Hi, we need a bare frame for a 5-inch FPV racing quadcopter, about 150 a year. Our catalogue goes to schools and flying clubs, where pupils fit their own electronics and race over damp grass. They crash a lot, so a broken arm has to be changed at the field with one hex key. A 30 N knock at a motor, or on the top when it lands upside down, shouldn't break anything. Wiring gets chafed too, and a bare battery lead touching the structure mustn't short out the boards. From the sideline you should see which way it points. With the battery off it should stand level on a bench.

What goes on it: four motors, 28 mm across, with M3 holes on a 16 to 19 mm circle, 40 g each with a 127 mm propeller. Each gives 15 N of thrust and 0.2 N m of torque. Flight boards come on 30.5 or 20 mm squares with M3 screws, or on 25.5 mm with M2. The video unit has a 20 mm square with M2. Boards and video unit together need 25 mm of height. The camera is 19 to 20 mm wide, with a 14 mm lens and M2 side screws 2 to 5 mm behind its shoulder. There's also a video antenna with a 15.5 mm head, a receiver aerial up to 3 mm thick, a 10 mm capacitor and a 200 g battery. In fast flight it leans forward about 45 degrees. The camera should then look level or slightly up, and the video antenna should stand upright.

Keep the bare frame under 130 g; all the gear adds about 400 g. Without propellers it must fit our 220 x 220 x 100 mm box. How and where it's made is up to you.

## Design

**What the frame has to carry**

Four motors give 60 N against a flying weight of about 5 N, so everything on board sees up to 12 g. The 200 g battery then pulls with 0.2 × 9.81 × 12 = 24 N. Each arm takes 15 N upward at its motor in flight and 30 N in a crash. The crash sizes the arm.

**Propellers set the motor positions**

The motors sit 163 mm apart across and 143 mm lengthwise. The 127 mm propellers then miss each other by 36 and 16 mm. The width comes from the body: the front standoffs stand 30 mm apart, and the plate ears round them pass 4.3 mm from the propeller disc. With 143 mm across as well, the blades would strike those ears.

**Four arms in a sandwich**

A one-piece cross of thick sheet needs fewer screws, but one broken arm scraps it and every board has to come off. I use four separate arms, clamped between two 2 mm plates by two M3 screws each. Their roots meet in the middle with 0.1 mm between them, so an arm that swings in a crash is stopped by its neighbours.

**A sheet that doesn't conduct**

Carbon-epoxy is the stiffest choice, but it conducts, and a chafed battery lead could short through it. Glass-epoxy insulates and is stiffer than phenolic laminate, but it is about a third heavier and wears cutters quickly. I choose phenolic laminate and pay for it in stiffness.

The rear arm is the worse one: its motor is 80 mm from the outer screw. There the 9.5 mm shank loses 3.1 mm to the hole, so its section modulus is 6.4 × 5² / 6 = 26.7 mm³. Thrust gives 15 × 80 / 26.7 = 45 MPa, and the 30 N knock gives 90 MPa. The sheet bears roughly 100 MPa in bending. At 4 mm thick the knock would give 140 MPa, so the arms are 5 mm. These sums leave out the notch at the hole.

With a modulus near 8 GPa, the tip rises 15 × 80³ / (3 × 8,000 × 99) = 3.2 mm at full thrust. A 40 g motor on that spring swings at about 55 Hz, where a brisk flight controller will feel it. This is the weakest point of the design.

**Screws without nuts**

Nuts would stand under the boards and the battery. Instead, each arm screw passes one plate and the arm, and threads into the far plate. The outer screws enter from above and the inner ones from below. The front arm is worse here, because its screws are only 11 mm apart: thrust loads the outer one with 15 × 79.4 / 11 = 108 N, and the knock doubles that. Tightened to 0.2 N m, a screw clamps with about 200 / (0.2 × 3) = 330 N. I estimate that the 2 mm thread strips near 650 N, so a normal M3 torque would ruin it. A stripped thread can let an arm loose in flight, so each frame comes with a 2 mm key that slips at 0.2 N m when tightening. The motor's 0.2 N m adds about 18 N sideways per front screw.

**Battery below, boards above**

A battery on top would cover the seats of the fin and the video antenna. Hung below, it loads the sandwich directly. A bought 20 mm strap runs through a tunnel 22 mm wide and 2.5 mm deep in the arms' undersides. The tunnel lies inboard of the inner screws, where the arms hardly bend. A 3 mm EPDM pad grips the battery and stands 1.35 mm beyond the screw heads.

Four bought aluminium standoffs, 30 mm long, leave room for the 25 mm of electronics. The lower deck has threads for all three board squares. A large stack's long screws replace the inner arm screws, one at a time. A small stack's screws enter from below through 6 mm holes. The top plate carries the video unit.

**Side blades that clip on**

The frame needs something to stand on and a surface that shows from the side. A 19 mm high blade links the front and rear motor pads on each side. It lies under the propellers, so it stands edge-on to their wash: 2.4 mm thick, with its rounded nose up. Screws would slow an arm change, so sockets take the pads' side lobes, and sprung guards click in behind the end lobes.

TPU would take knocks better, but a soft guard lets go more easily and the blade could sag against the motor. I print in PETG, with a 29 mm room for each 28 mm motor.

**Camera, antennas and fin**

At 45 degrees of lean, a camera tilted up 50 degrees looks 5 degrees above the horizon. A tube leaning back 45 degrees puts the video antenna upright. The camera pod and antenna holder grip the standoffs with slit sleeves, bored 4.9 mm for 5 mm posts. The holder also takes the receiver aerial, the capacitor and ties for the battery lead. Below it, 20 mm of bare aluminium would stand beside that lead on each side, so a printed sleeve covers each rear standoff there. The sleeves are slit to grip, and their slits face outward. Motor leads run along the arms under tape.

A 39 mm fin on the front half of the top plate shows the heading and meets the ground first when the frame lands inverted.

**Routing and printing at 150 a year**

Seven sheet pieces and seven prints per frame don't justify dies or moulds. The laminate is routed and the rubber pad laser-cut. The laminate's smallest inner corner is 0.8 mm in radius, so the cutter is at most 1.6 mm. The arms are cut underside up, because the strap pocket is there; that also makes left and right differ. The prints are turned so that their layers suit them: the blades stand on their thin edge, with beads running along the pull.

**Assembly and field repair**

The standoffs go on the mounting plate first, then the arms, the cross plate and the arm screws, all with thread locker. The pad, strap, pod, rear sleeves and antenna holder follow. Insulating tape then covers the front standoffs where the camera pod's sleeves are cut away at the back, and the screw heads and tips within a lead's reach. A roll in the box renews it after repairs. The fin is screwed to the top plate, its two screw heads are taped, and plate and fin go on together. The heads of the rear screws on top are taped next. The blades click on last.

To change an arm, take off the battery and strap, unclip the blade, remove two screws with a 2 mm key, slacken the others and slide the arm out. Any board screw that reaches into that root must come out too, and the motor moves across to the new arm. Sixteen M3 × 8 motor screws with 2 mm sockets come in the box, so they take the same key.

**Check against the brief**

- Box: met with the battery off. 179 × 200 × 89 mm over the blades' domes and the fin. With the battery on, 17 mm of height is left for it, its strap and the tray. A usual 200 g pack is thicker, so the buyer must say whether it may be packed apart.
- Mass: to be weighed. The frame is estimated at 116 g without the battery tray, the tape and the arms' extra width, which together must add less than 14 g.
- Thrust and motor torque: strength not shown. The rear arm's 45 MPa is below half the sheet's static strength, but notch and fatigue have to be worked out. Flight behaviour to be tested; the arms may be too soft for a racing tune, and I wouldn't release the frame for racing before that test. If they are, they need wider shanks or glass-epoxy.
- 30 N knock: probably missed as drawn. The rear arm reaches 90 of roughly 100 MPa, and the notch takes more than the rest. The arms must be wider at the outer screw, and the blades' sockets and guards worked out, then all of it is to be tested. The fin sees about 7 MPa, but its joint is untried.
- Arm change with one key: missed with a stack fitted. The arm's own screws and the motor's take one 2 mm key, but a stack's nuts or M2 screws in that root need their own tools. Each root must be slotted toward the frame's middle, to slide past the board screws, and M3 board screws with 2 mm sockets supplied. Beside the strap tunnel, a 6 mm slot would leave a prong about 4 mm wide and 2.5 mm thick to stop a swinging arm, so the root's shape and strength have to be worked out again.
- Chafed lead: partly met. The sheet and the prints insulate, and sleeves and tape cover the standoffs and the frame's screws within a lead's reach. But tape wears, a loose strand can pass a sleeve's slit, and the boards' own screws are bare metal, so leads must be tied clear of them all.
- Propellers, motors and camera: met. The propellers pass the ears by 4.3 mm, slots take M3 circles of 16 to 19 mm, and the camera has 20.4 mm of width and 14.6 mm for its lens. PETG softens near 80 °C, so the blades are to be tested beside hot motors.
- Video unit: met; at the front, longer M2 screws replace the fin's two.
- Boards: met, with a limit. On the 25.5 mm square, spacers may be 4 mm across at most, since the arm screws' tips stand 1 mm proud beside them.
- Height for electronics: met, 30 mm.
- Camera and antenna angles: met, but fixed.
- Antenna, aerial and capacitor: seats provided; the grip is to be tested.
- Standing level: met with the battery off. Both blades end at one height, 6 mm below the pad.
- Battery's 24 N pull: the strap's hold is to be tested.
- Landing with the battery on: missed. The quadcopter lands on its battery. A dented lithium battery can burn, so a tough tray must cover its underside and ends, held by the strap. The tray's size waits for the buyer's choice of battery; then it has to be drop-tested and weighed.
- Heading from the side: to be tested outdoors.
- Damp grass: to be tested. The screws are stainless, but cut laminate edges take up water and must be sealed first.
- 150 a year: suits both processes; not costed.

PETG cracks where TPU would bend, so blades, pod and fin should be stocked as spares.

Not yet in the model that follows, and all needed before its release:

- battery tray
- slotted roots, with their board screws
- arms wider at the outer screw

design.py (build123d, millimetres) builds the pieces and their assembly, and ends with product, the parts list, where each made piece names the folder of its shop programs. Its other words: bodies: what moves as one, the first standing still; joins: how the copies of a body hold; order: each copy with the way it comes from, and how far; part_of: the larger machine; in_place: wound, tied or threaded where it sits; carries: the load of its use; yearly: how many are made in a year; spec: the ratings, loads, sizes and flows of such a product.

FILE: design.py
"""Frame of a 5-inch FPV racing quadcopter, with its printed parts. The nose points to +x, the left side to +y."""

from math import acos, atan2, copysign, cos, degrees, hypot, radians, sin, sqrt, tan

from build123d import *


# The frame is sold bare and has no joints: motors, propellers, boards, camera and battery are the buyer's.

# Heights
ARM_T = 5
PLATE_T = 2
STANDOFF_L, STANDOFF_D = 30, 5
STANDOFF_THREAD, STANDOFF_CHAMFER = 9, 0.5
ARM_Z = 11  # the frame stands on its wings
CROSS_Z = ARM_Z - PLATE_T
MOUNT_Z = ARM_Z + ARM_T
DECK_Z = MOUNT_Z + PLATE_T
TOP_Z = DECK_Z + STANDOFF_L
ROOF_Z = TOP_Z + PLATE_T

# Holes
M3, M3_CLEAR, M3_PITCH = 3, 3.2, 0.5
M2, M2_CLEAR, M2_PITCH = 2, 2.2, 0.4
M3_CLOSE = 3.1  # in the arms, which the screws locate
M3_PRINTED, M2_PRINTED = 3.4, 2.4  # clearance holes in the prints
PRINT_PLAY, LEAD_IN = 0.2, 0.4

# Plan, left half
STACK_LARGE, STACK_AIO, STACK_SMALL = 30.5, 25.5, 20  # standard squares of flight controller stacks
VIDEO_SQUARE = 20  # standard M2 square of a digital video unit; its front holes also hold the fin
FRONT_POST, REAR_POST = (32.5, 15), (-30, 10)
FRONT_SCREW, REAR_SCREW = (23, 23), (-27, 25.5)
INNER_SCREW = STACK_LARGE / 2  # a large stack's own long M3 screws take these places, one at a time, and clamp the arms as well
MOTOR_Y = 81.5
FRONT_MOTOR, REAR_MOTOR = (59, MOTOR_Y), (-84, MOTOR_Y)

# Arms
SHANK_W = 9.5
FRONT_SWEEP, REAR_SWEEP = 60, 135
FRONT_SHANK_L, REAR_SHANK_L = (57.5, 58.5), (69.5, 67.5)  # from the outer screw to the pad, along the two sides
ROOT = 12  # the roots face each other along this length
ROOT_GAP = 0.1  # closes when a crash swings an arm
HEAD_ROOM_D = 6  # in each root, for the head of a small stack's M3 screw
ROOT_TIP_R, ROOT_R = 2, 3
ROOT_FLARE, ROOT_BLEND_R = 1, 8  # the shank widens from just beyond the outer screw
LOBE_L, LOBE_SHORT_L, LOBE_HEEL = 14.5, 12.5, 1
TONGUE_L, TONGUE_R = 16.5, 2.5  # the side lobe reaches past the motor into the wing's socket
CATCH_L, CATCH_R = 12.7, 0.3  # the end lobe: its square inboard corner is the catch for the wing's guard
LOBE_ROOT_W, LOBE_TIP_W = 7.6, 5.6
LOBE_R, WAIST_R, ARMPIT_R = 2.2, 3, 1.5
MOTOR_PCD = (16, 19)  # standard M3 patterns of 22xx motors: 16 x 16, 16 x 19 and 19 x 19 across
MOTOR_SLOT_W = M3_CLEAR
MOTOR_RELIEF_D = 5
STRAP_W, STRAP_T = 20, 1.5
POCKET_W, POCKET_DEPTH, POCKET_R = STRAP_W + 2, 2.5, 1  # tunnel in the arms' undersides; the strap slides through the closed frame

# Plates
WAIST_Y = 18
WAIST_X = (-9, 10)
EAR_R = 4.75
POST_EAR_R = 3.8
NOSE_X = FRONT_POST[0] + POST_EAR_R  # straight front edge under the pod
NECK_X, NECK_R = 28.3, 2
HIP_X, HIP_R, TAIL_X = -31.5, 10, -35.5
MOUNT_FIELD, MOUNT_BAR, MOUNT_WINDOW_R = (20.6, 20.6), 4.2, 1.1
LEAD_WINDOW_X, LEAD_WINDOW, LEAD_WINDOW_R = -25.5, (6.2, 17), 2.5
TIE_HOLE, TIE_HOLE_D = (-32, 4.3), 2.5
CROSS_BAY, CROSS_HOLE_D = (17, 7, 8), 6  # x, y and radius of the bays between its ears, and its middle hole
GRIP_PAD, GRIP_PAD_T, GRIP_PAD_R = (32, 34), 3, 1.5  # holds the battery against sliding, and off the screws' heads and tips
GRIP_NOTCH_W = 7  # round the inner screws' heads, and over the way to a small stack's
TOP_HALF_W = FRONT_POST[1] + POST_EAR_R
TOP_SHOULDER_X, TOP_TAIL, TOP_TAIL_R = -21, (-37, 14.4), 2.4
TOP_NOTCH_X, TOP_BAY_R = -30.7, 24.5
TOP_FIELD, TOP_BAR, TOP_WINDOW_R = (22, 16), 3.4, 0.8
TIE_SLOT_AT, TIE_SLOT = (-21.3, 3.3), (4.6, 1.6)

# Side wings
WING_H, WING_T, WING_TAIL_T, WING_NOSE = 19, 2.4, 1, 4
WING_OUT = 12.2  # from the motor's axis to the middle of the blade
WING_CORNER, WING_CORNER_R = 8.5, 2
GUARD_L = 11  # from the motor's axis to the guard's free end
SIDE_DOME_OUT, SIDE_DOME_R, END_DOME_R = 12.8, 5.5, 6
MOTOR_ROOM_D = 29  # for a 2207 motor of 28 mm: a stiff print doesn't yield to its foot as TPU does
MOTOR_ROOM_Z, MOTOR_ROOM_FLARE = MOUNT_Z - PRINT_PLAY, 35
WING_PULL = 0.2  # each end's sockets lie so much short of the lobes: the blade is stretched and pulls on the arms
SOCKET_PLAY, SOCKET_PINCH = 0.5, 0.05  # at the flank that doesn't bear; between roof and floor
SOCKET_X = -WING_PULL - SOCKET_PLAY / 2
GUARD_TOE, GUARD_PLAY = 0.2, 0.4  # each guard stays sprung against the end lobe's tip; play beside that lobe
CATCH_PLAY = 0.5  # behind the catch: a guard swings about its socket, so its barb comes down on an arc
BARB_LEDGE, BARB_RELIEF = 0.4, 35  # the barb is square at its root, and its tip is cut back along that arc
GUARD_RAMP_L, GUARD_RAMP_DROP = 6, 3.2  # inside the guard's end: it rides up the end lobe and the screw head under it
MOTOR_HEAD_D, HEAD_WAY_WALL = 6.2, 1.2  # under each dome the blade bends round the way of a motor's M3 screw and its key
WING_X = (FRONT_MOTOR[0] + REAR_MOTOR[0]) / 2
WING_HALF = (FRONT_MOTOR[0] - REAR_MOTOR[0]) / 2
WING_PATH = [(WING_OUT, -GUARD_L), (WING_OUT, WING_OUT - WING_CORNER), (WING_OUT - WING_CORNER, WING_OUT), (-WING_HALF, WING_OUT)]  # half of it, from a motor's axis

# Camera pod, from the deck between the front standoffs
CAMERA_TILT = 50
LENS_AT = (13.8, 27)
LENS_D, LENS_LEAD_IN, COLLAR_D, COLLAR_L = 14.6, 2, 18.2, 7.5
CAMERA_W, CAMERA_R, CAMERA_FRONT = 20.4, 1, 10  # room for a 19 to 20 mm micro camera with a 14 mm lens
PIVOT_BEHIND = (2, 5)  # slots for the camera's M2 side screws, so far behind its shoulder
PIVOT_HEAD_D, PIVOT_WALL = 4.2, 1.6  # their heads lie inboard of the standoffs
POD_SHOULDER, POD_NOSE, POD_NOSE_R = (3.5, 16.3), (16.7, 10.5), 3
POD_CREST_R, POD_EDGE_R = 3, 0.8
COLLAR_EDGE_R, COLLAR_ROOT_R, LENS_EDGE_R = 1, 0.7, 0.7
POD_BROW, POD_CREST, POD_CHEEK, POD_CHIN, POD_THROAT = (-1, 32.6), (7, 30.3), (16.8, 19.5), (16.8, 12.3), (5.8, -0.6)
POD_LIP = 2
SLEEVE_D, SLEEVE_L = 7.5, STANDOFF_L  # shut in between the plates
SLEEVE_BORE, SLIT_W = STANDOFF_D - 0.1, 0.8  # slit sleeves spring open on the standoffs and grip them
POD_SLIT_ANGLE = 195  # of the left sleeve
SCALLOP_AT, SCALLOP_R = (-9.5, 19), 10.7

# Fin, from the top plate
FIN_H = 39
FOOT_T, FOOT_EDGE_R = 3.2, 2.8
FOOT_LOBE_R, FOOT_WAIST, FOOT_NOTCH_X = 5.4, (20.5, 11.6), 12.5
FOOT_SEAT_T, FOOT_SEAT_SLOPE = 1.6, 15
FIN_PILOT_D = 1.6  # the M2 screws form their own thread
FOOT_LOBE_ARC, FOOT_EAR_ARC = (60, 235), 130  # where the round of the lobes ends
FIN_FLARE = [(2.6, 13, 29.5, 18, 6), (3.7, 13.4, 28.4, 12.4, 3.8), (6, 13.8, 27.5, 9.2, 2.2)]  # z, rear, front, width, corner radius
FIN_TIP, FIN_TIP_R = (FIN_H, 14.9, 20.5, 5.2, 2.2), 2

# Antenna holder, from its underside between the rear standoffs
HOLDER_H = 10
HOLDER_SLEEVE_D = 8
HOLDER_SLIT_ANGLE = -45  # of the left sleeve
POST_SLEEVE_L = STANDOFF_L - HOLDER_H - PRINT_PLAY  # insulates a rear standoff below the holder
POST_SLIT_ANGLE = 90  # of the left one: outward, away from the battery lead
TUBE_MOUTH, TUBE_TILT = (-18.4, 16.8), 45
TUBE_D, TUBE_BORE, TUBE_L = 18, 16, 13.5
TUBE_FLOOR, TUBE_LEAD_D = 1.6, 7
TUBE_HEEL_R = 1
TUBE_GRIP = 15.1  # between two ribs; an antenna's head of 15.5 mm springs the tube oval
RIB_W, RIB_DOWN, RIB_RAMP = 1.6, (0.5, 8.5), 2  # from and to, below the mouth
RING_Y, RING_OUT, RING_DOWN = 4, 10.6, 6.4
RING_D, RING_BORE, RING_T, RING_EDGE_R = 9, 3.2, 3, 1.3
RING_TAIL = 2.5
EYE_OUT, EYE_ANGLE = 12.6, 191  # from the right sleeve
EYE_R, EYE_BORE, EYE_T, EYE_EDGE_R = 4, 4, 2.4, 0.8
EYE_ROOT_W, EYE_TIP_W = 6, 9
CUP_AT, CUP_D = (-8.8, 14.5), 12
CUP_BORE, CUP_SLIT_ANGLE = 9.6, 15  # a spring clip for a 10 mm capacitor, which goes in from below up to the top plate
WEB = [(0, 7), (-3.5, 4.5), (-13, 4.5), (-13, 9.5), (0, 13)]  # from a sleeve to the tube

STRAP_Z = ARM_Z + STRAP_T / 2
STRAP_RIGHT_LOOP = [(-30, 11), (-38, 14), (-45, 22.5), (-53, 27), (-61.5, 24), (-65, 15.5), (-61.5, 7.5), (-52, 5)]  # y, z
STRAP_LEFT_LOOP = [(25, 14.5), (32, 21), (39, 20.5), (38, 15), (27, 8)]
STRAP_LANDS, STRAP_TAIL = 13, (-40, -2)  # where it meets the table; from and to of its free end
STRAP_SKEW, STRAP_SKEW_R, STRAP_RUN = 20, 15, 29
STRAP_NAP = 0.3  # the free end is hooked onto the other, and the two are drawn as one closed loop
STRAP_SEAM = 18  # sewn lap at the buckle
BUCKLE, BUCKLE_R, BUCKLE_WIRE = (26, 8), 2, 1.6
STRAP_KNEE = Pos(-STRAP_SKEW_R, STRAP_LANDS, 0) * Rot(0, 0, -STRAP_SKEW) * Pos(STRAP_SKEW_R, 0, 0)
STRAP_EYE_R = STRAP_T + BUCKLE_WIRE / 2

# Screws: head diameter, head height, key
BUTTON_M3, BUTTON_M2 = (5.7, 1.65, 2), (3.5, 1.3, 1.3)
ARM_SCREW_L, POST_SCREW_L, FIN_SCREW_L = 10, 8, 5

ON_BASE = (Align.CENTER, Align.CENTER, Align.MIN)


def both(*points):
    """Each point, and its twin on the right side."""
    return [(x, side * y) for x, y in points for side in (1, -1)]


def square(pitch):
    return both((pitch / 2, pitch / 2), (-pitch / 2, pitch / 2))


def polar(start, length, angle):
    return (start[0] + length * cos(radians(angle)), start[1] + length * sin(radians(angle)))


def nearest(sketch, *points):
    return [sketch.vertices().sort_by_distance(point)[0] for point in points]


def anticlockwise(points):
    area = sum(a[0] * b[1] - b[0] * a[1] for a, b in zip(points, points[1:] + points[:1]))
    return points if area > 0 else points[::-1]


def rounded(corners):
    """An outline through corners (x, y, radius)."""
    with BuildSketch() as outline:
        Polygon(*anticlockwise([corner[:2] for corner in corners]), align=None)
        for x, y, radius in corners:
            if radius:
                fillet(nearest(outline, (x, y)), radius)
    return outline.sketch


def symmetric(left_half):
    return left_half + [(x, -y, radius) for x, y, radius in reversed(left_half) if y]


def cross_windows(field, bar, radius):
    """Four triangular windows that leave a diagonal cross in a rectangular field."""
    slant = degrees(atan2(field[1], field[0]))
    with BuildSketch() as windows:
        Rectangle(*field)
        for way in (1, -1):
            Rectangle(2 * hypot(*field), bar, rotation=way * slant, mode=Mode.SUBTRACT)
        fillet(windows.vertices(), radius)
    return windows.sketch


def pad_corners():
    """The four-lobed motor pad about its axis, anticlockwise from the short lobe, which points to -y."""
    corners = []
    for angle, length, radii in ((270, LOBE_SHORT_L, (LOBE_R, LOBE_R)), (0, CATCH_L, (CATCH_R, LOBE_R)),
                                 (90, TONGUE_L, (TONGUE_R, TONGUE_R)), (180, LOBE_L, (LOBE_R, LOBE_R))):
        tip = polar((0, 0), length, angle)
        corners += [(*polar(tip, LOBE_TIP_W / 2, angle + turn), radius) for turn, radius in zip((-90, 90), radii)]
        corners += [(*polar((0, 0), LOBE_ROOT_W / sqrt(2), angle + 45), WAIST_R)]
    return corners


def root_screws(outer):
    """The inner and the outer screw of a left arm."""
    return [(copysign(INNER_SCREW, outer[0]), INNER_SCREW), outer]


def on_arm(point, angle, right=False):
    """Where a point of the plan's left half lies on an arm, or on its twin."""
    x, y = polar((0, 0), hypot(*point), degrees(atan2(point[1], point[0])) - angle)
    return (x, -y if right else y)


def arm(motor, screw, angle, shank_l, waist_x, right=False):
    """An arm along +x, as the fibres run. The frame's middle is its origin, and its underside is z = 0."""
    way = copysign(1, motor[0])
    seam = ROOT_GAP / 2
    plan = Plane.XY.rotated((0, 0, -angle))
    flank, inside = polar(screw, SHANK_W / 2, angle + way * 90), polar(screw, SHANK_W / 2, angle - way * 90)
    pad = [(-LOBE_HEEL, -LOBE_SHORT_L, LOBE_R), *pad_corners()[1:-1]]
    with BuildPart() as piece:
        with BuildSketch(plan):
            add(rounded([
                (way * seam, seam, ROOT_TIP_R), (way * ROOT, seam, ROOT_R),
                (*polar(inside, -EAR_R, angle), ROOT_BLEND_R), (*polar(inside, shank_l[0], angle), ARMPIT_R),
                *[(motor[0] + way * x, motor[1] + y, radius) for x, y, radius in pad],
                (*polar(flank, shank_l[1], angle), ARMPIT_R), (*polar(flank, ROOT_FLARE, angle), ROOT_BLEND_R),
                (waist_x, WAIST_Y, ROOT_BLEND_R), (way * seam, ROOT, ROOT_TIP_R)]))
        extrude(amount=ARM_T)
        with BuildSketch(plan):
            with Locations(motor):
                Circle(MOTOR_RELIEF_D / 2)
                with PolarLocations(sum(MOTOR_PCD) / 4, 4):
                    SlotCenterToCenter((MOTOR_PCD[1] - MOTOR_PCD[0]) / 2, MOTOR_SLOT_W)
            with Locations(*root_screws(screw)):
                Circle(M3_CLOSE / 2)
            with Locations((way * STACK_SMALL / 2, STACK_SMALL / 2)):
                Circle(HEAD_ROOM_D / 2)
            with Locations((way * STACK_AIO / 2, STACK_AIO / 2)):  # room for the tip of an all-in-one board's screw
                Circle(M2_CLEAR / 2)
        extrude(amount=ARM_T, mode=Mode.SUBTRACT)
        with BuildSketch(Plane.XZ.rotated((0, 0, -angle))):
            RectangleRounded(POCKET_W, 2 * POCKET_DEPTH, POCKET_R)
        extrude(amount=2 * WAIST_Y, both=True, mode=Mode.SUBTRACT)
        if right:
            mirror(about=Plane.XZ, mode=Mode.REPLACE)
    return piece.part


def make_front_left_arm():
    return arm(FRONT_MOTOR, FRONT_SCREW, FRONT_SWEEP, FRONT_SHANK_L, WAIST_X[1])


def make_front_right_arm():
    return arm(FRONT_MOTOR, FRONT_SCREW, FRONT_SWEEP, FRONT_SHANK_L, WAIST_X[1], right=True)


def make_rear_left_arm():
    return arm(REAR_MOTOR, REAR_SCREW, REAR_SWEEP, REAR_SHANK_L, WAIST_X[0])


def make_rear_right_arm():
    return arm(REAR_MOTOR, REAR_SCREW, REAR_SWEEP, REAR_SHANK_L, WAIST_X[0], right=True)


def clamp_plate_outline(front, rear):
    """Both clamp plates have an ear at each outer arm screw and a waist between; front and rear are their own corners."""
    def tangent(centre, point, way):
        reach = hypot(point[0] - centre[0], point[1] - centre[1])
        return polar(centre, EAR_R, degrees(atan2(point[1] - centre[1], point[0] - centre[0]) + way * acos(EAR_R / reach)))

    waist = [(WAIST_X[1], WAIST_Y), (WAIST_X[0], WAIST_Y)]
    side = [
        (*tangent(FRONT_SCREW, front[-1], 1), 0), (*tangent(FRONT_SCREW, waist[0], -1), 0),
        (*waist[0], WAIST_R), (*waist[1], WAIST_R),
        (*tangent(REAR_SCREW, waist[1], 1), 0), (*tangent(REAR_SCREW, rear[0], -1), 0)]
    with BuildSketch() as outline:
        add(rounded(symmetric(front + side + rear)))
        with Locations(*both(FRONT_SCREW, REAR_SCREW)):
            Circle(EAR_R)
    return outline.sketch


def make_cross_plate():
    with BuildPart() as piece:
        with BuildSketch():
            add(clamp_plate_outline([CROSS_BAY], [(-CROSS_BAY[0], *CROSS_BAY[1:])]))
            Circle(CROSS_HOLE_D / 2, mode=Mode.SUBTRACT)
        extrude(amount=PLATE_T)
        with Locations(Plane.XY.offset(PLATE_T)):
            with Locations(*both(FRONT_SCREW, REAR_SCREW)):  # tapped for the outer arm screws
                Hole(M3 / 2)
            with Locations(*square(STACK_LARGE)):
                Hole(M3_CLEAR / 2)
            with Locations(*square(STACK_SMALL)):  # a small stack's screws and their key pass here, with the strap drawn out
                Hole(HEAD_ROOM_D / 2)
    return piece.part


def make_grip_pad():
    with BuildPart() as piece:
        with BuildSketch() as outline:
            Rectangle(*GRIP_PAD)
            for x, y in square(STACK_SMALL):
                SlotCenterPoint((2 * x, 2 * y), (x, y), GRIP_NOTCH_W, mode=Mode.SUBTRACT)
            fillet([corner for corner in outline.vertices() if hypot(corner.X, corner.Y) > STACK_SMALL - GRIP_NOTCH_W / 2], GRIP_PAD_R)
        extrude(amount=GRIP_PAD_T)
    return piece.part


def make_mounting_plate():
    front = [(NOSE_X, TOP_HALF_W, POST_EAR_R), (NECK_X, TOP_HALF_W, NECK_R)]
    rear = [(HIP_X, WAIST_Y, HIP_R), (TAIL_X, REAR_POST[1], HIP_R)]
    with BuildPart() as piece:
        with BuildSketch():
            add(clamp_plate_outline(front, rear))
            add(cross_windows(MOUNT_FIELD, MOUNT_BAR, MOUNT_WINDOW_R), mode=Mode.SUBTRACT)
            with Locations((LEAD_WINDOW_X, 0)):
                RectangleRounded(*LEAD_WINDOW, LEAD_WINDOW_R, mode=Mode.SUBTRACT)
        extrude(amount=PLATE_T)
        with Locations(Plane.XY.offset(PLATE_T)):
            with Locations(*both(FRONT_SCREW, REAR_SCREW, FRONT_POST, REAR_POST)):
                Hole(M3_CLEAR / 2)
            with Locations(*square(STACK_LARGE), *square(STACK_SMALL)):  # tapped: a stack's screws lock in the plate and stand as studs
                Hole(M3 / 2)
            with Locations(*square(STACK_AIO)):
                Hole(M2 / 2)
            with Locations(*both(TIE_HOLE)):
                Hole(TIE_HOLE_D / 2)
    return piece.part


BAY_X = FRONT_POST[0] + sqrt((TOP_BAY_R + POST_EAR_R) ** 2 - FRONT_POST[1] ** 2)  # centre of the hollow between the front ears
BAY_END = polar(FRONT_POST, POST_EAR_R, -degrees(atan2(FRONT_POST[1], BAY_X - FRONT_POST[0])))


def top_plate_outline():
    shoulder, edge = (TOP_SHOULDER_X, TOP_HALF_W), (FRONT_POST[0], TOP_HALF_W)
    with BuildSketch() as outline:
        with BuildLine():
            RadiusArc((BAY_X - TOP_BAY_R, 0), BAY_END, TOP_BAY_R)
            RadiusArc(BAY_END, edge, -POST_EAR_R)
            Polyline(edge, shoulder, TOP_TAIL)
            TangentArc((TOP_NOTCH_X, 0), TOP_TAIL, tangent=(0, 1))
            mirror(about=Plane.XZ)
        make_face()
        fillet(nearest(outline, *both(TOP_TAIL)), TOP_TAIL_R)
        fillet(nearest(outline, *both(shoulder)), ROOT_BLEND_R)
    return outline.sketch


def make_top_plate():
    with BuildPart() as piece:
        with BuildSketch():
            add(top_plate_outline())
            add(cross_windows(TOP_FIELD, TOP_BAR, TOP_WINDOW_R), mode=Mode.SUBTRACT)
            with Locations(*both(TIE_SLOT_AT)):
                SlotOverall(*TIE_SLOT, mode=Mode.SUBTRACT)
        extrude(amount=PLATE_T)
        with Locations(Plane.XY.offset(PLATE_T)):
            with Locations(*both(FRONT_POST, REAR_POST)):
                Hole(M3_CLEAR / 2)
            with Locations(*square(VIDEO_SQUARE)):
                Hole(M2_CLEAR / 2)
    return piece.part


def lobe_room(length, radius, wider):
    """A pad's lobe along +x from the motor's axis, made wider."""
    return rounded(symmetric([(length, (LOBE_TIP_W + wider) / 2, radius), (LOBE_ROOT_W / 2, (LOBE_ROOT_W + wider) / 2, 0)]))


def wing_knuckle():
    """What stands on the outside of the wing's end at +x, about the motor's axis."""
    middle = ARM_Z + ARM_T / 2
    with BuildPart(mode=Mode.PRIVATE) as knuckle:
        with Locations((SOCKET_X, SIDE_DOME_OUT, middle)):
            Sphere(SIDE_DOME_R)
        with Locations((WING_OUT, 0, middle)):
            Sphere(END_DOME_R)
        with PolarLocations(max(MOTOR_PCD) / 2, 2, angular_range=180):
            Cylinder(MOTOR_HEAD_D / 2 + HEAD_WAY_WALL, ARM_Z, align=ON_BASE)
        with BuildSketch():
            Polygon(*WING_PATH, (-WING_HALF, -GUARD_L), align=None)
        extrude(amount=2 * WING_H, mode=Mode.SUBTRACT)
    return knuckle.part


def pad_room():
    """What the wing's end at +x leaves free for the pad, the motor and its screws, about the motor's axis."""
    rim, roof = MOTOR_ROOM_D / 2, MOUNT_Z - SOCKET_PINCH
    with BuildPart(mode=Mode.PRIVATE) as room:
        with BuildSketch():
            with Locations(Location((SOCKET_X, 0), 90)):
                add(lobe_room(TONGUE_L, TONGUE_R, SOCKET_PLAY))
            with Locations((-WING_PULL - GUARD_TOE, 0)):
                add(lobe_room(CATCH_L, 0, 2 * GUARD_PLAY))
                knee = (CATCH_L - BARB_LEDGE, -LOBE_TIP_W / 2 - CATCH_PLAY)
                Polygon(knee, (CATCH_L, knee[1]), (CATCH_L, 0), polar(knee, WING_T, 180 + BARB_RELIEF), align=None)
        extrude(amount=WING_H)
        with BuildSketch(Plane.XZ):  # floor and roof, each with its lead-in
            Polygon((0, ARM_Z - LEAD_IN), (WING_OUT - WING_T, ARM_Z - LEAD_IN), (WING_OUT, ARM_Z), (2 * rim, ARM_Z),
                    (2 * rim, roof), (rim + LEAD_IN, roof), (rim, roof + LEAD_IN), (0, roof + LEAD_IN), align=None)
        revolve(axis=Axis.Z, mode=Mode.INTERSECT)
        with Locations((0, 0, MOTOR_ROOM_Z)):
            Cylinder(rim, WING_H, align=ON_BASE)
        with PolarLocations(max(MOTOR_PCD) / 2, 2, angular_range=180):
            Cylinder(MOTOR_HEAD_D / 2, WING_H, align=ON_BASE)
        with BuildSketch(Plane.XY.offset(ARM_Z - GUARD_RAMP_DROP)):
            ramp_top = WING_OUT - WING_T / 2
            Polygon((ramp_top, -GUARD_L), (WING_OUT, -GUARD_L), (ramp_top, GUARD_RAMP_L - GUARD_L), align=None)
        extrude(amount=WING_H)
    return room.part


def make_side_wing():
    """About the middle between two motor axes; the blade lies toward +y."""
    end = WING_HALF + WING_OUT
    with BuildPart() as piece:
        with BuildLine() as path:
            FilletPolyline(*[(WING_HALF + x, y) for x, y in WING_PATH], radius=WING_CORNER_R)
        with BuildSketch(Plane.XZ.offset(GUARD_L).shift_origin((end, -GUARD_L, 0))):  # an aerofoil, nose up
            with BuildLine():
                Line((0, 0), (WING_TAIL_T / 2, 0))
                TangentArc((WING_T / 2, WING_H - WING_NOSE), (WING_TAIL_T / 2, 0), tangent=(0, -1))
                EllipticalCenterArc((0, WING_H - WING_NOSE), WING_T / 2, WING_NOSE, start_angle=0, arc_size=90)
                mirror(about=Plane.YZ)
            make_face()
        sweep(path=path.wire())
        with Locations((WING_HALF, 0, MOTOR_ROOM_Z)):
            Cone(MOTOR_ROOM_D / 2, MOTOR_ROOM_D / 2 + WING_NOSE * tan(radians(MOTOR_ROOM_FLARE)), WING_NOSE, align=ON_BASE, mode=Mode.SUBTRACT)
        with Locations((WING_HALF, 0)):
            add(wing_knuckle())
            add(pad_room(), mode=Mode.SUBTRACT)
        mirror(about=Plane.YZ)
    return piece.part


def clip_bore(bore, outer, length):
    """The bore of a spring clip, with a lead-in at the lower end and a slit toward +x."""
    with BuildPart(mode=Mode.PRIVATE) as room:
        Cylinder(bore / 2, length, align=ON_BASE)
        Cone(bore / 2 + LEAD_IN, bore / 2, LEAD_IN, align=ON_BASE)
        Box(outer / 2, SLIT_W, length, align=(Align.MIN, Align.CENTER, Align.MIN))
    return room.part


def at_posts(post_y, angle):
    """The places of a pair of sleeves, each turned to its slit."""
    return [Location((0, side * post_y), side * angle) for side in (1, -1)]


def make_camera_pod():
    """About the deck between the front standoffs."""
    post_y = FRONT_POST[1]
    lip_x = POST_EAR_R + PRINT_PLAY
    look = (cos(radians(CAMERA_TILT)), 0, sin(radians(CAMERA_TILT)))
    lens = Plane((LENS_AT[0], 0, LENS_AT[1]), x_dir=(0, 1, 0), z_dir=look)
    pivot = polar(LENS_AT, -CAMERA_FRONT - sum(PIVOT_BEHIND) / 2, CAMERA_TILT)
    plan = [(*POD_NOSE, POD_NOSE_R), (*POD_SHOULDER, 0), (POD_BROW[0], POD_SHOULDER[1], 0)]
    with BuildPart() as piece:
        with BuildSketch(Plane.XZ) as side:
            with BuildLine():
                Polyline(POD_CHEEK, POD_CHIN, POD_THROAT, (POD_THROAT[0], -POD_LIP), (lip_x, -POD_LIP), (lip_x, 0), (POD_BROW[0], 0), POD_BROW, POD_CREST, POD_CHEEK)
            make_face()
            fillet(nearest(side, POD_CREST), POD_CREST_R)
        extrude(amount=TOP_HALF_W, both=True)
        with BuildSketch(Plane.XY.offset(-POD_LIP)):
            add(rounded(symmetric(plan)))
        extrude(amount=2 * STANDOFF_L, mode=Mode.INTERSECT)
        hood = piece.faces().filter_by_position(Axis.Z, POD_CHEEK[1], POD_BROW[1])
        fillet([edge for edge in hood.edges() if sum(edge in face.edges() for face in hood) == 1 and edge.center().X > 0], POD_EDGE_R)
        with BuildSketch():
            with Locations(*both((0, post_y))):
                Circle(SLEEVE_D / 2)
        extrude(amount=SLEEVE_L)
        with BuildSketch(lens):
            Circle(COLLAR_D / 2)
        extrude(amount=-COLLAR_L)
        fillet(piece.faces().sort_by(Axis((0, 0, 0), look))[-1].edges(), COLLAR_EDGE_R)
        collar = max(piece.faces().filter_by(GeomType.CYLINDER).filter_by(lambda face: face.center().X > POD_CREST[0]), key=lambda face: face.area)
        fillet([edge for edge in collar.edges() if edge.geom_type not in (GeomType.LINE, GeomType.CIRCLE)], COLLAR_ROOT_R)
        with BuildSketch(Plane.XY.offset(SLEEVE_L)):  # the brow stands in the top plate's hollow
            with Locations((-FRONT_POST[0], 0)):
                add(offset(top_plate_outline(), PRINT_PLAY, mode=Mode.PRIVATE))
        extrude(amount=STANDOFF_L, mode=Mode.SUBTRACT)
        with BuildSketch(Plane.XZ):
            with Locations(SCALLOP_AT):
                Circle(SCALLOP_R)
        extrude(amount=2 * post_y, both=True, mode=Mode.SUBTRACT)
        with BuildSketch(lens.offset(-CAMERA_FRONT)):  # no floor: a stiff pod lets the camera in only along its axis
            RectangleRounded(CAMERA_W, CAMERA_W, CAMERA_R)
        extrude(amount=-STANDOFF_L, mode=Mode.SUBTRACT)
        with Locations(lens):
            Hole(LENS_D / 2, CAMERA_FRONT)
        fillet(piece.faces().filter_by(lens).sort_by(Axis((0, 0, 0), look))[-1].inner_wires().edges(), LENS_EDGE_R)
        with Locations(lens.offset(-CAMERA_FRONT)):  # lead-in for the lens
            Cone(LENS_D / 2 + LENS_LEAD_IN, LENS_D / 2, LENS_LEAD_IN, align=ON_BASE, mode=Mode.SUBTRACT)
        with Locations(*at_posts(post_y, POD_SLIT_ANGLE)):
            add(clip_bore(SLEEVE_BORE, SLEEVE_D, SLEEVE_L), mode=Mode.SUBTRACT)
        for width, start in ((M2_PRINTED, 0), (PIVOT_HEAD_D, CAMERA_W / 2 + PIVOT_WALL)):
            with BuildSketch(*[Plane((pivot[0], way * start, pivot[1]), x_dir=look, z_dir=(0, way, 0)) for way in (1, -1)]):
                SlotCenterToCenter(PIVOT_BEHIND[1] - PIVOT_BEHIND[0], width)
            extrude(amount=TOP_HALF_W, mode=Mode.SUBTRACT)
    return piece.part


def fin_section(z, rear, front, width, radius):
    return Pos((rear + front) / 2, 0, z) * RectangleRounded(front - rear, width, radius, mode=Mode.PRIVATE)


def make_fin():
    """About the top plate's middle, on its upper face."""
    lobe = (VIDEO_SQUARE / 2, VIDEO_SQUARE / 2)
    lobe_out, lobe_in = (polar(lobe, FOOT_LOBE_R, angle) for angle in FOOT_LOBE_ARC)
    ear_out = polar(FRONT_POST, POST_EAR_R, FOOT_EAR_ARC)
    flare, tip = [fin_section(*row) for row in FIN_FLARE], fin_section(*FIN_TIP)
    with BuildPart() as piece:
        with BuildSketch():
            with BuildLine():
                RadiusArc((BAY_X - TOP_BAY_R, 0), BAY_END, TOP_BAY_R)
                ear_arc = RadiusArc(BAY_END, ear_out, -POST_EAR_R)
                lobe_arc = RadiusArc(lobe_out, lobe_in, -FOOT_LOBE_R)
                Spline(ear_out, FOOT_WAIST, lobe_out, tangents=(ear_arc % 1, lobe_arc % 0))
                Spline(lobe_in, (FOOT_NOTCH_X, 0), tangents=(lobe_arc % 1, (0, -1)), tangent_scalars=(1.3, 0.5))
                mirror(about=Plane.XZ)
            make_face()
        extrude(amount=FOOT_T)
        fillet(piece.faces().sort_by(Axis.Z)[-1].edges(), FOOT_EDGE_R)
        with Locations(*[(x, y, FOOT_SEAT_T) for x, y in both(FRONT_POST)]):  # the front lobes fall to their screw seats
            Cone(POST_EAR_R, POST_EAR_R + FOOT_T / tan(radians(FOOT_SEAT_SLOPE)), FOOT_T, align=ON_BASE, mode=Mode.SUBTRACT)
        loft(flare)
        loft([flare[-1], tip])
        fillet(piece.faces().sort_by(Axis.Z)[-1].edges(), FIN_TIP_R)
        with Locations(Plane.XY.offset(FOOT_T)):
            with Locations(*both(FRONT_POST)):
                Hole(M3_PRINTED / 2)
            with Locations(*both(lobe)):
                Hole(FIN_PILOT_D / 2)
    return piece.part


def make_antenna_holder():
    """About its underside between the rear standoffs."""
    posts = both((0, REAR_POST[1]))
    mouth = Plane((TUBE_MOUTH[0], 0, TUBE_MOUTH[1]), x_dir=(0, 1, 0), z_dir=(-cos(radians(TUBE_TILT)), 0, sin(radians(TUBE_TILT))))
    ring = polar(polar(TUBE_MOUTH, RING_DOWN, -TUBE_TILT), RING_OUT, 90 - TUBE_TILT)
    with BuildPart() as piece:
        with BuildSketch():
            with Locations(*posts):
                Circle(HOLDER_SLEEVE_D / 2)
            for way in (1, -1):
                Polygon(*anticlockwise([(x, way * y) for x, y in WEB]), align=None)
            with Locations(CUP_AT):
                Circle(CUP_D / 2)
        extrude(amount=HOLDER_H)
        with BuildPart(mode=Mode.PRIVATE) as eye:
            with BuildSketch():
                add(rounded(symmetric([(EYE_OUT + EYE_R, EYE_TIP_W / 2, EYE_R), (0, EYE_ROOT_W / 2, 0)])))
            extrude(amount=EYE_T)
            with Locations((EYE_OUT, 0, EYE_T)):
                Hole(EYE_BORE / 2)
            fillet(eye.faces().sort_by(Axis.Z)[-1].edges().filter_by(lambda edge: edge.center().X > EYE_EDGE_R), EYE_EDGE_R)
        with Locations(*[Location((*posts[1], z), EYE_ANGLE) for z in (0, HOLDER_H - EYE_T)]):
            add(eye)
        with BuildPart(mode=Mode.PRIVATE) as rings:
            with BuildSketch(*[Plane.XZ.offset(way * RING_Y) for way in (1, -1)]):
                SlotCenterPoint((ring[0], ring[1] - RING_TAIL / 2), ring, RING_D)
            extrude(amount=RING_T / 2, both=True)
            with BuildSketch(Plane.XZ):
                with Locations(ring):
                    Circle(RING_BORE / 2)
            extrude(amount=TUBE_D, both=True, mode=Mode.SUBTRACT)
            fillet(rings.faces().filter_by(Plane.XZ).edges(), RING_EDGE_R)
        add(rings)
        with BuildPart(mode=Mode.PRIVATE) as tube:
            with BuildSketch(mouth):
                Circle(TUBE_D / 2)
            extrude(amount=-TUBE_L)
            fillet(tube.faces().filter_by(mouth).sort_by(Axis.Z)[0].edges(), TUBE_HEEL_R)
        add(tube)
        with Locations(mouth):
            CounterBoreHole(TUBE_LEAD_D / 2, TUBE_BORE / 2, TUBE_L - TUBE_FLOOR, TUBE_L)
        with BuildSketch(Plane(mouth.origin, x_dir=mouth.x_dir, z_dir=mouth.y_dir)):
            wall = (TUBE_D + TUBE_BORE) / 4
            Polygon((wall, RIB_DOWN[0]), (wall, RIB_DOWN[1]), (TUBE_BORE / 2, RIB_DOWN[1]), (TUBE_GRIP / 2, RIB_DOWN[1] - RIB_RAMP),
                    (TUBE_GRIP / 2, RIB_DOWN[0] + RIB_RAMP), (TUBE_BORE / 2, RIB_DOWN[0]), align=None)
            mirror(about=Plane.YZ)
        extrude(amount=RIB_W / 2, both=True)
        with Locations(*at_posts(REAR_POST[1], HOLDER_SLIT_ANGLE)):
            add(clip_bore(SLEEVE_BORE, HOLDER_SLEEVE_D, HOLDER_H), mode=Mode.SUBTRACT)
        with Locations(Location(CUP_AT, CUP_SLIT_ANGLE)):
            add(clip_bore(CUP_BORE, CUP_D, HOLDER_H), mode=Mode.SUBTRACT)
    return piece.part


def make_post_sleeve():
    with BuildPart() as piece:
        Cylinder(SLEEVE_D / 2, POST_SLEEVE_L, align=ON_BASE)
        add(clip_bore(SLEEVE_BORE, SLEEVE_D, POST_SLEEVE_L), mode=Mode.SUBTRACT)
    return piece.part


def make_battery_strap():
    """About the table under the frame's middle."""
    tail_z = 2 * STRAP_EYE_R + STRAP_T / 2 - STRAP_NAP
    tunnel = [(-WAIST_Y, STRAP_Z), (WAIST_Y, STRAP_Z)]
    with BuildPart() as piece:
        with BuildSketch(Plane.YZ):
            with BuildLine() as run:
                Line((STRAP_TAIL[1], tail_z), (STRAP_TAIL[0], tail_z))
                Spline((STRAP_TAIL[0], tail_z), *reversed(STRAP_RIGHT_LOOP), tunnel[0], tangents=((-1, 0), (1, 0)))
                Line(*tunnel)
                Spline(tunnel[1], *STRAP_LEFT_LOOP, (STRAP_LANDS, STRAP_T / 2), tangents=((1, 0), (-1, 0)))
            trace(run.edges(), STRAP_T)
        extrude(amount=STRAP_W / 2, both=True)
        with BuildSketch(Plane.XZ.offset(-STRAP_LANDS)):
            Rectangle(STRAP_W, STRAP_T, align=(Align.CENTER, Align.MIN))
        revolve(axis=Axis((-STRAP_SKEW_R, STRAP_LANDS, 0), (0, 0, -1)), revolution_arc=STRAP_SKEW)
        with BuildSketch(Plane(STRAP_KNEE * Plane.YZ.location)):
            lap = STRAP_SEAM - STRAP_RUN
            Polygon((-STRAP_RUN, 0), (0, 0), (0, STRAP_T), (lap, STRAP_T), (lap, 2 * STRAP_T), (lap - STRAP_SEAM / 2, 2 * STRAP_T), (-STRAP_RUN, 2 * STRAP_EYE_R), align=None)
            with Locations((-STRAP_RUN, STRAP_EYE_R)):
                Circle(STRAP_EYE_R)
                Circle(BUCKLE_WIRE / 2, mode=Mode.SUBTRACT)
        extrude(amount=STRAP_W / 2, both=True)
    return piece.part


def make_buckle():
    """About the middle of the bar that the strap is sewn round."""
    with BuildPart() as piece:
        with BuildSketch(mode=Mode.PRIVATE) as ring:
            RectangleRounded(*BUCKLE, BUCKLE_R, align=(Align.CENTER, Align.MAX))
        with BuildSketch(Plane.YZ):
            Circle(BUCKLE_WIRE / 2)
        sweep(path=ring.wire())
    return piece.part


def make_standoff():
    with BuildPart() as piece:
        Cylinder(STANDOFF_D / 2, STANDOFF_L, align=ON_BASE)
        chamfer(piece.edges().filter_by(GeomType.CIRCLE), STANDOFF_CHAMFER)
        with Locations(Plane.XY.offset(STANDOFF_L), Plane.XY.rotated((180, 0, 0))):
            Hole(M3 / 2, STANDOFF_THREAD)
    return piece.part


def button_screw(d, length, head):
    across, high, key = head
    with BuildPart() as piece:
        with BuildSketch(Plane.XZ):
            with BuildLine():
                Polyline((key * 0.65, high), (0, high), (0, -length), (d * 0.38, -length), (d / 2, d * 0.12 - length), (d / 2, 0), (across / 2, 0), (across / 2, high * 0.2))
                RadiusArc((across / 2, high * 0.2), (key * 0.65, high), -across * 0.55)
            make_face()
        revolve(axis=Axis.Z)
        with BuildSketch(Plane.XY.offset(high)):
            RegularPolygon(key / 2, 6, major_radius=False)
        extrude(amount=-high * 0.65, mode=Mode.SUBTRACT)
    return piece.part


def make_arm_screw():
    return button_screw(M3, ARM_SCREW_L, BUTTON_M3)


def make_standoff_screw():
    return button_screw(M3, POST_SCREW_L, BUTTON_M3)


def make_fin_screw():
    return button_screw(M2, FIN_SCREW_L, BUTTON_M2)


if __name__ == "__main__":
    wing, standoff, post_sleeve = make_side_wing(), make_standoff(), make_post_sleeve()
    arm_screw, standoff_screw, fin_screw = make_arm_screw(), make_standoff_screw(), make_fin_screw()
    upward = Rot(180, 0, 0)
    assembly = Compound(children=[
        Pos(0, 0, MOUNT_Z) * make_mounting_plate(),  # Mounting plate-1
        Pos(0, 0, CROSS_Z) * make_cross_plate(),  # Cross plate-1
        Pos(0, 0, TOP_Z) * make_top_plate(),  # Top plate-1
        Pos(0, 0, ARM_Z) * Rot(0, 0, FRONT_SWEEP) * make_front_left_arm(),  # Front left arm-1
        Pos(0, 0, ARM_Z) * Rot(0, 0, -FRONT_SWEEP) * make_front_right_arm(),  # Front right arm-1
        Pos(0, 0, ARM_Z) * Rot(0, 0, REAR_SWEEP) * make_rear_left_arm(),  # Rear left arm-1
        Pos(0, 0, ARM_Z) * Rot(0, 0, -REAR_SWEEP) * make_rear_right_arm(),  # Rear right arm-1
        Pos(WING_X, MOTOR_Y, 0) * wing,  # Side wing-1
        Pos(WING_X, -MOTOR_Y, 0) * Rot(0, 0, 180) * wing,  # Side wing-2
        Pos(FRONT_POST[0], 0, DECK_Z) * make_camera_pod(),  # Camera pod-1
        Pos(0, 0, ROOF_Z) * make_fin(),  # Fin-1
        Pos(REAR_POST[0], 0, TOP_Z - HOLDER_H) * make_antenna_holder(),  # Antenna holder-1
        *[Pos(REAR_POST[0], 0, DECK_Z) * place * post_sleeve for place in at_posts(REAR_POST[1], POST_SLIT_ANGLE)],  # Post sleeve
        Pos(0, 0, CROSS_Z - GRIP_PAD_T) * make_grip_pad(),  # Grip pad-1
        make_battery_strap(),  # Battery strap-1
        STRAP_KNEE * Pos(0, -STRAP_RUN, STRAP_EYE_R) * make_buckle(),  # Buckle-1
        *[Pos(x, y, DECK_Z) * standoff for x, y in both(FRONT_POST, REAR_POST)],  # Standoff
        *[Pos(x, y, DECK_Z) * arm_screw for x, y in both(FRONT_SCREW, REAR_SCREW)],  # Arm screw
        *[Pos(x, y, CROSS_Z) * upward * arm_screw for x, y in square(STACK_LARGE)],  # Arm screw
        *[Pos(x, y, MOUNT_Z) * upward * standoff_screw for x, y in both(FRONT_POST, REAR_POST)],  # Standoff screw
        *[Pos(x, y, ROOF_Z + FOOT_SEAT_T) * standoff_screw for x, y in both(FRONT_POST)],  # Standoff screw
        *[Pos(x, y, ROOF_Z) * standoff_screw for x, y in both(REAR_POST)],  # Standoff screw
        *[Pos(x, y, TOP_Z) * upward * fin_screw for x, y in square(VIDEO_SQUARE)[:2]],  # Fin screw
    ])

CARBON = "phenolic laminate"
PRINTED = "PETG"
RUBBER = "rubber EPDM"  # self-adhesive sheet
STEEL = "stainless steel"
STRAP = "hook-and-loop battery strap 20 x 250 with steel buckle"


def routed(folder):
    return {"folder": folder, "material": CARBON, "finish": "#1d1e21 plastic"}


def printed(folder):
    return {"folder": folder, "material": PRINTED, "finish": "#52cc1a plastic"}


def tapped(places, d, pitch, depth):
    return [{"male": False, "d": d, "pitch": pitch, "from": [x, y, depth], "to": [x, y, 0]} for x, y in places]


def copies(name, *numbers):
    return [f"{name}-{number}" for number in numbers]


ARMS = ["Front left arm-1", "Front right arm-1", "Rear left arm-1", "Rear right arm-1"]
THRUST = 15  # newtons, a 2207 motor with a 5-inch propeller on six cells
UP, DOWN = [0, 0, 1], [0, 0, -1]

product = {
    "name": "Frame of a 5-inch FPV racing quadcopter",
    "yearly": 150,
    "part_of": "5-inch FPV racing quadcopter",
    "pieces": {
        "Mounting plate": {**routed("mounting_plate"),
                           "threads": tapped(square(STACK_LARGE) + square(STACK_SMALL), M3, M3_PITCH, PLATE_T) + tapped(square(STACK_AIO), M2, M2_PITCH, PLATE_T)},
        "Cross plate": {**routed("cross_plate"), "threads": tapped(both(FRONT_SCREW, REAR_SCREW), M3, M3_PITCH, PLATE_T)},
        "Top plate": routed("top_plate"),
        "Front left arm": routed("front_left_arm"),
        "Front right arm": routed("front_right_arm"),
        "Rear left arm": routed("rear_left_arm"),
        "Rear right arm": routed("rear_right_arm"),
        "Grip pad": {"folder": "grip_pad", "material": RUBBER, "finish": "black rubber"},
        "Side wing": printed("side_wing"),
        "Camera pod": printed("camera_pod"),
        "Fin": printed("fin"),
        "Antenna holder": printed("antenna_holder"),
        "Post sleeve": printed("post_sleeve"),
        "Battery strap": {"bought": STRAP, "material": "fabric", "finish": "black fabric", "grams": 5},
        "Buckle": {"bought": STRAP, "material": "stainless steel 304", "finish": STEEL, "grams": 1},
        "Standoff": {"bought": "round standoff M3 x 30, 5 mm, female-female, black anodised aluminium", "material": "aluminium 6061-T6", "grams": 1.3,
                     "finish": "#17171a paint",
                     "threads": [{"male": False, "d": M3, "pitch": M3_PITCH, "from": [0, 0, a], "to": [0, 0, b]} for a, b in ((0, STANDOFF_THREAD), (STANDOFF_L, STANDOFF_L - STANDOFF_THREAD))]},
        "Arm screw": {"bought": "ISO7380 M3x10", "finish": STEEL},
        "Standoff screw": {"bought": "ISO7380 M3x8", "finish": STEEL},  # with thread locker too
        "Fin screw": {"bought": "button head socket screw M2 x 5", "material": "stainless steel 304", "finish": STEEL, "grams": 0.2,  # forms 3 mm of thread in the fin, and only helps its M3 screws
                      "threads": [{"male": True, "d": M2, "pitch": -M2_PITCH, "from": [0, 0, 0], "to": [0, 0, -FIN_SCREW_L]}]},
    },
    "bodies": {"frame": ["Mounting plate-1"]},
    "joins": [["Side wing-1", "Front left arm-1", "snap"], ["Side wing-1", "Rear left arm-1", "snap"],
              ["Side wing-2", "Front right arm-1", "snap"], ["Side wing-2", "Rear right arm-1", "snap"],
              *[["Camera pod-1", post, "press"] for post in copies("Standoff", 1, 2)],
              *[["Antenna holder-1", post, "press"] for post in copies("Standoff", 3, 4)],
              ["Post sleeve-1", "Standoff-3", "press"], ["Post sleeve-2", "Standoff-4", "press"],
              ["Grip pad-1", "Cross plate-1", "glue"]],
    "order": [
        {"put": ["Mounting plate-1"]},
        {"put": copies("Standoff", 1, 2, 3, 4), "from": UP, "travel": 10},
        {"put": copies("Standoff screw", 1, 2, 3, 4), "from": DOWN, "travel": 15},
        *[{"put": [name], "from": DOWN, "travel": 15} for name in ARMS],
        {"put": ["Cross plate-1"], "from": DOWN, "travel": 15},
        {"put": copies("Arm screw", 5, 6, 7, 8), "from": DOWN, "travel": 15},  # through cross plate and arm into the mounting plate's threads
        {"put": copies("Arm screw", 1, 2, 3, 4), "from": UP, "travel": 15},  # through mounting plate and arm into the cross plate's
        {"put": ["Grip pad-1"], "from": DOWN, "travel": 10},
        {"put": ["Battery strap-1", "Buckle-1"], "in_place": "threaded"},  # its free end is pushed through the tunnel
        {"put": ["Camera pod-1"], "from": UP, "travel": 40},
        {"put": copies("Post sleeve", 1, 2), "from": UP, "travel": 40},
        {"put": ["Antenna holder-1"], "from": UP, "travel": 20},
        {"group": "roof", "steps": [
            {"put": ["Top plate-1"]},
            {"put": ["Fin-1"], "from": UP, "travel": 10},
            {"put": copies("Fin screw", 1, 2), "from": DOWN, "travel": 10}]},
        {"put": ["@roof"], "from": UP, "travel": 30},
        {"put": copies("Standoff screw", 5, 6, 7, 8), "from": UP, "travel": 15},
        {"put": ["Side wing-1"], "from": [0, 1, 0], "travel": 30},  # the guards ride up their ramps and click in behind the end lobes; lift their ends to take it off
        {"put": ["Side wing-2"], "from": [0, -1, 0], "travel": 30},
    ],
    "carries": [{"on": ["Cross plate-1"], "newtons": 24},  # a 200 g battery in the strap, at the 12 g of full thrust
                {"on": ["Mounting plate-1"], "newtons": 8}],  # boards, camera and wiring, likewise
    "spec": {
        "grams": 116,
        "mates": [["Mounting plate-1", f"holes {pitch}"] for pitch in (STACK_LARGE, STACK_AIO, STACK_SMALL)] + [["Top plate-1", f"holes {VIDEO_SQUARE}"]],
        "loads": [{"on": name, "newtons": THRUST, "way": UP, "at": [x, y, MOUNT_Z]} for name, (x, y) in zip(ARMS, both(FRONT_MOTOR, REAR_MOTOR))],
    },
}
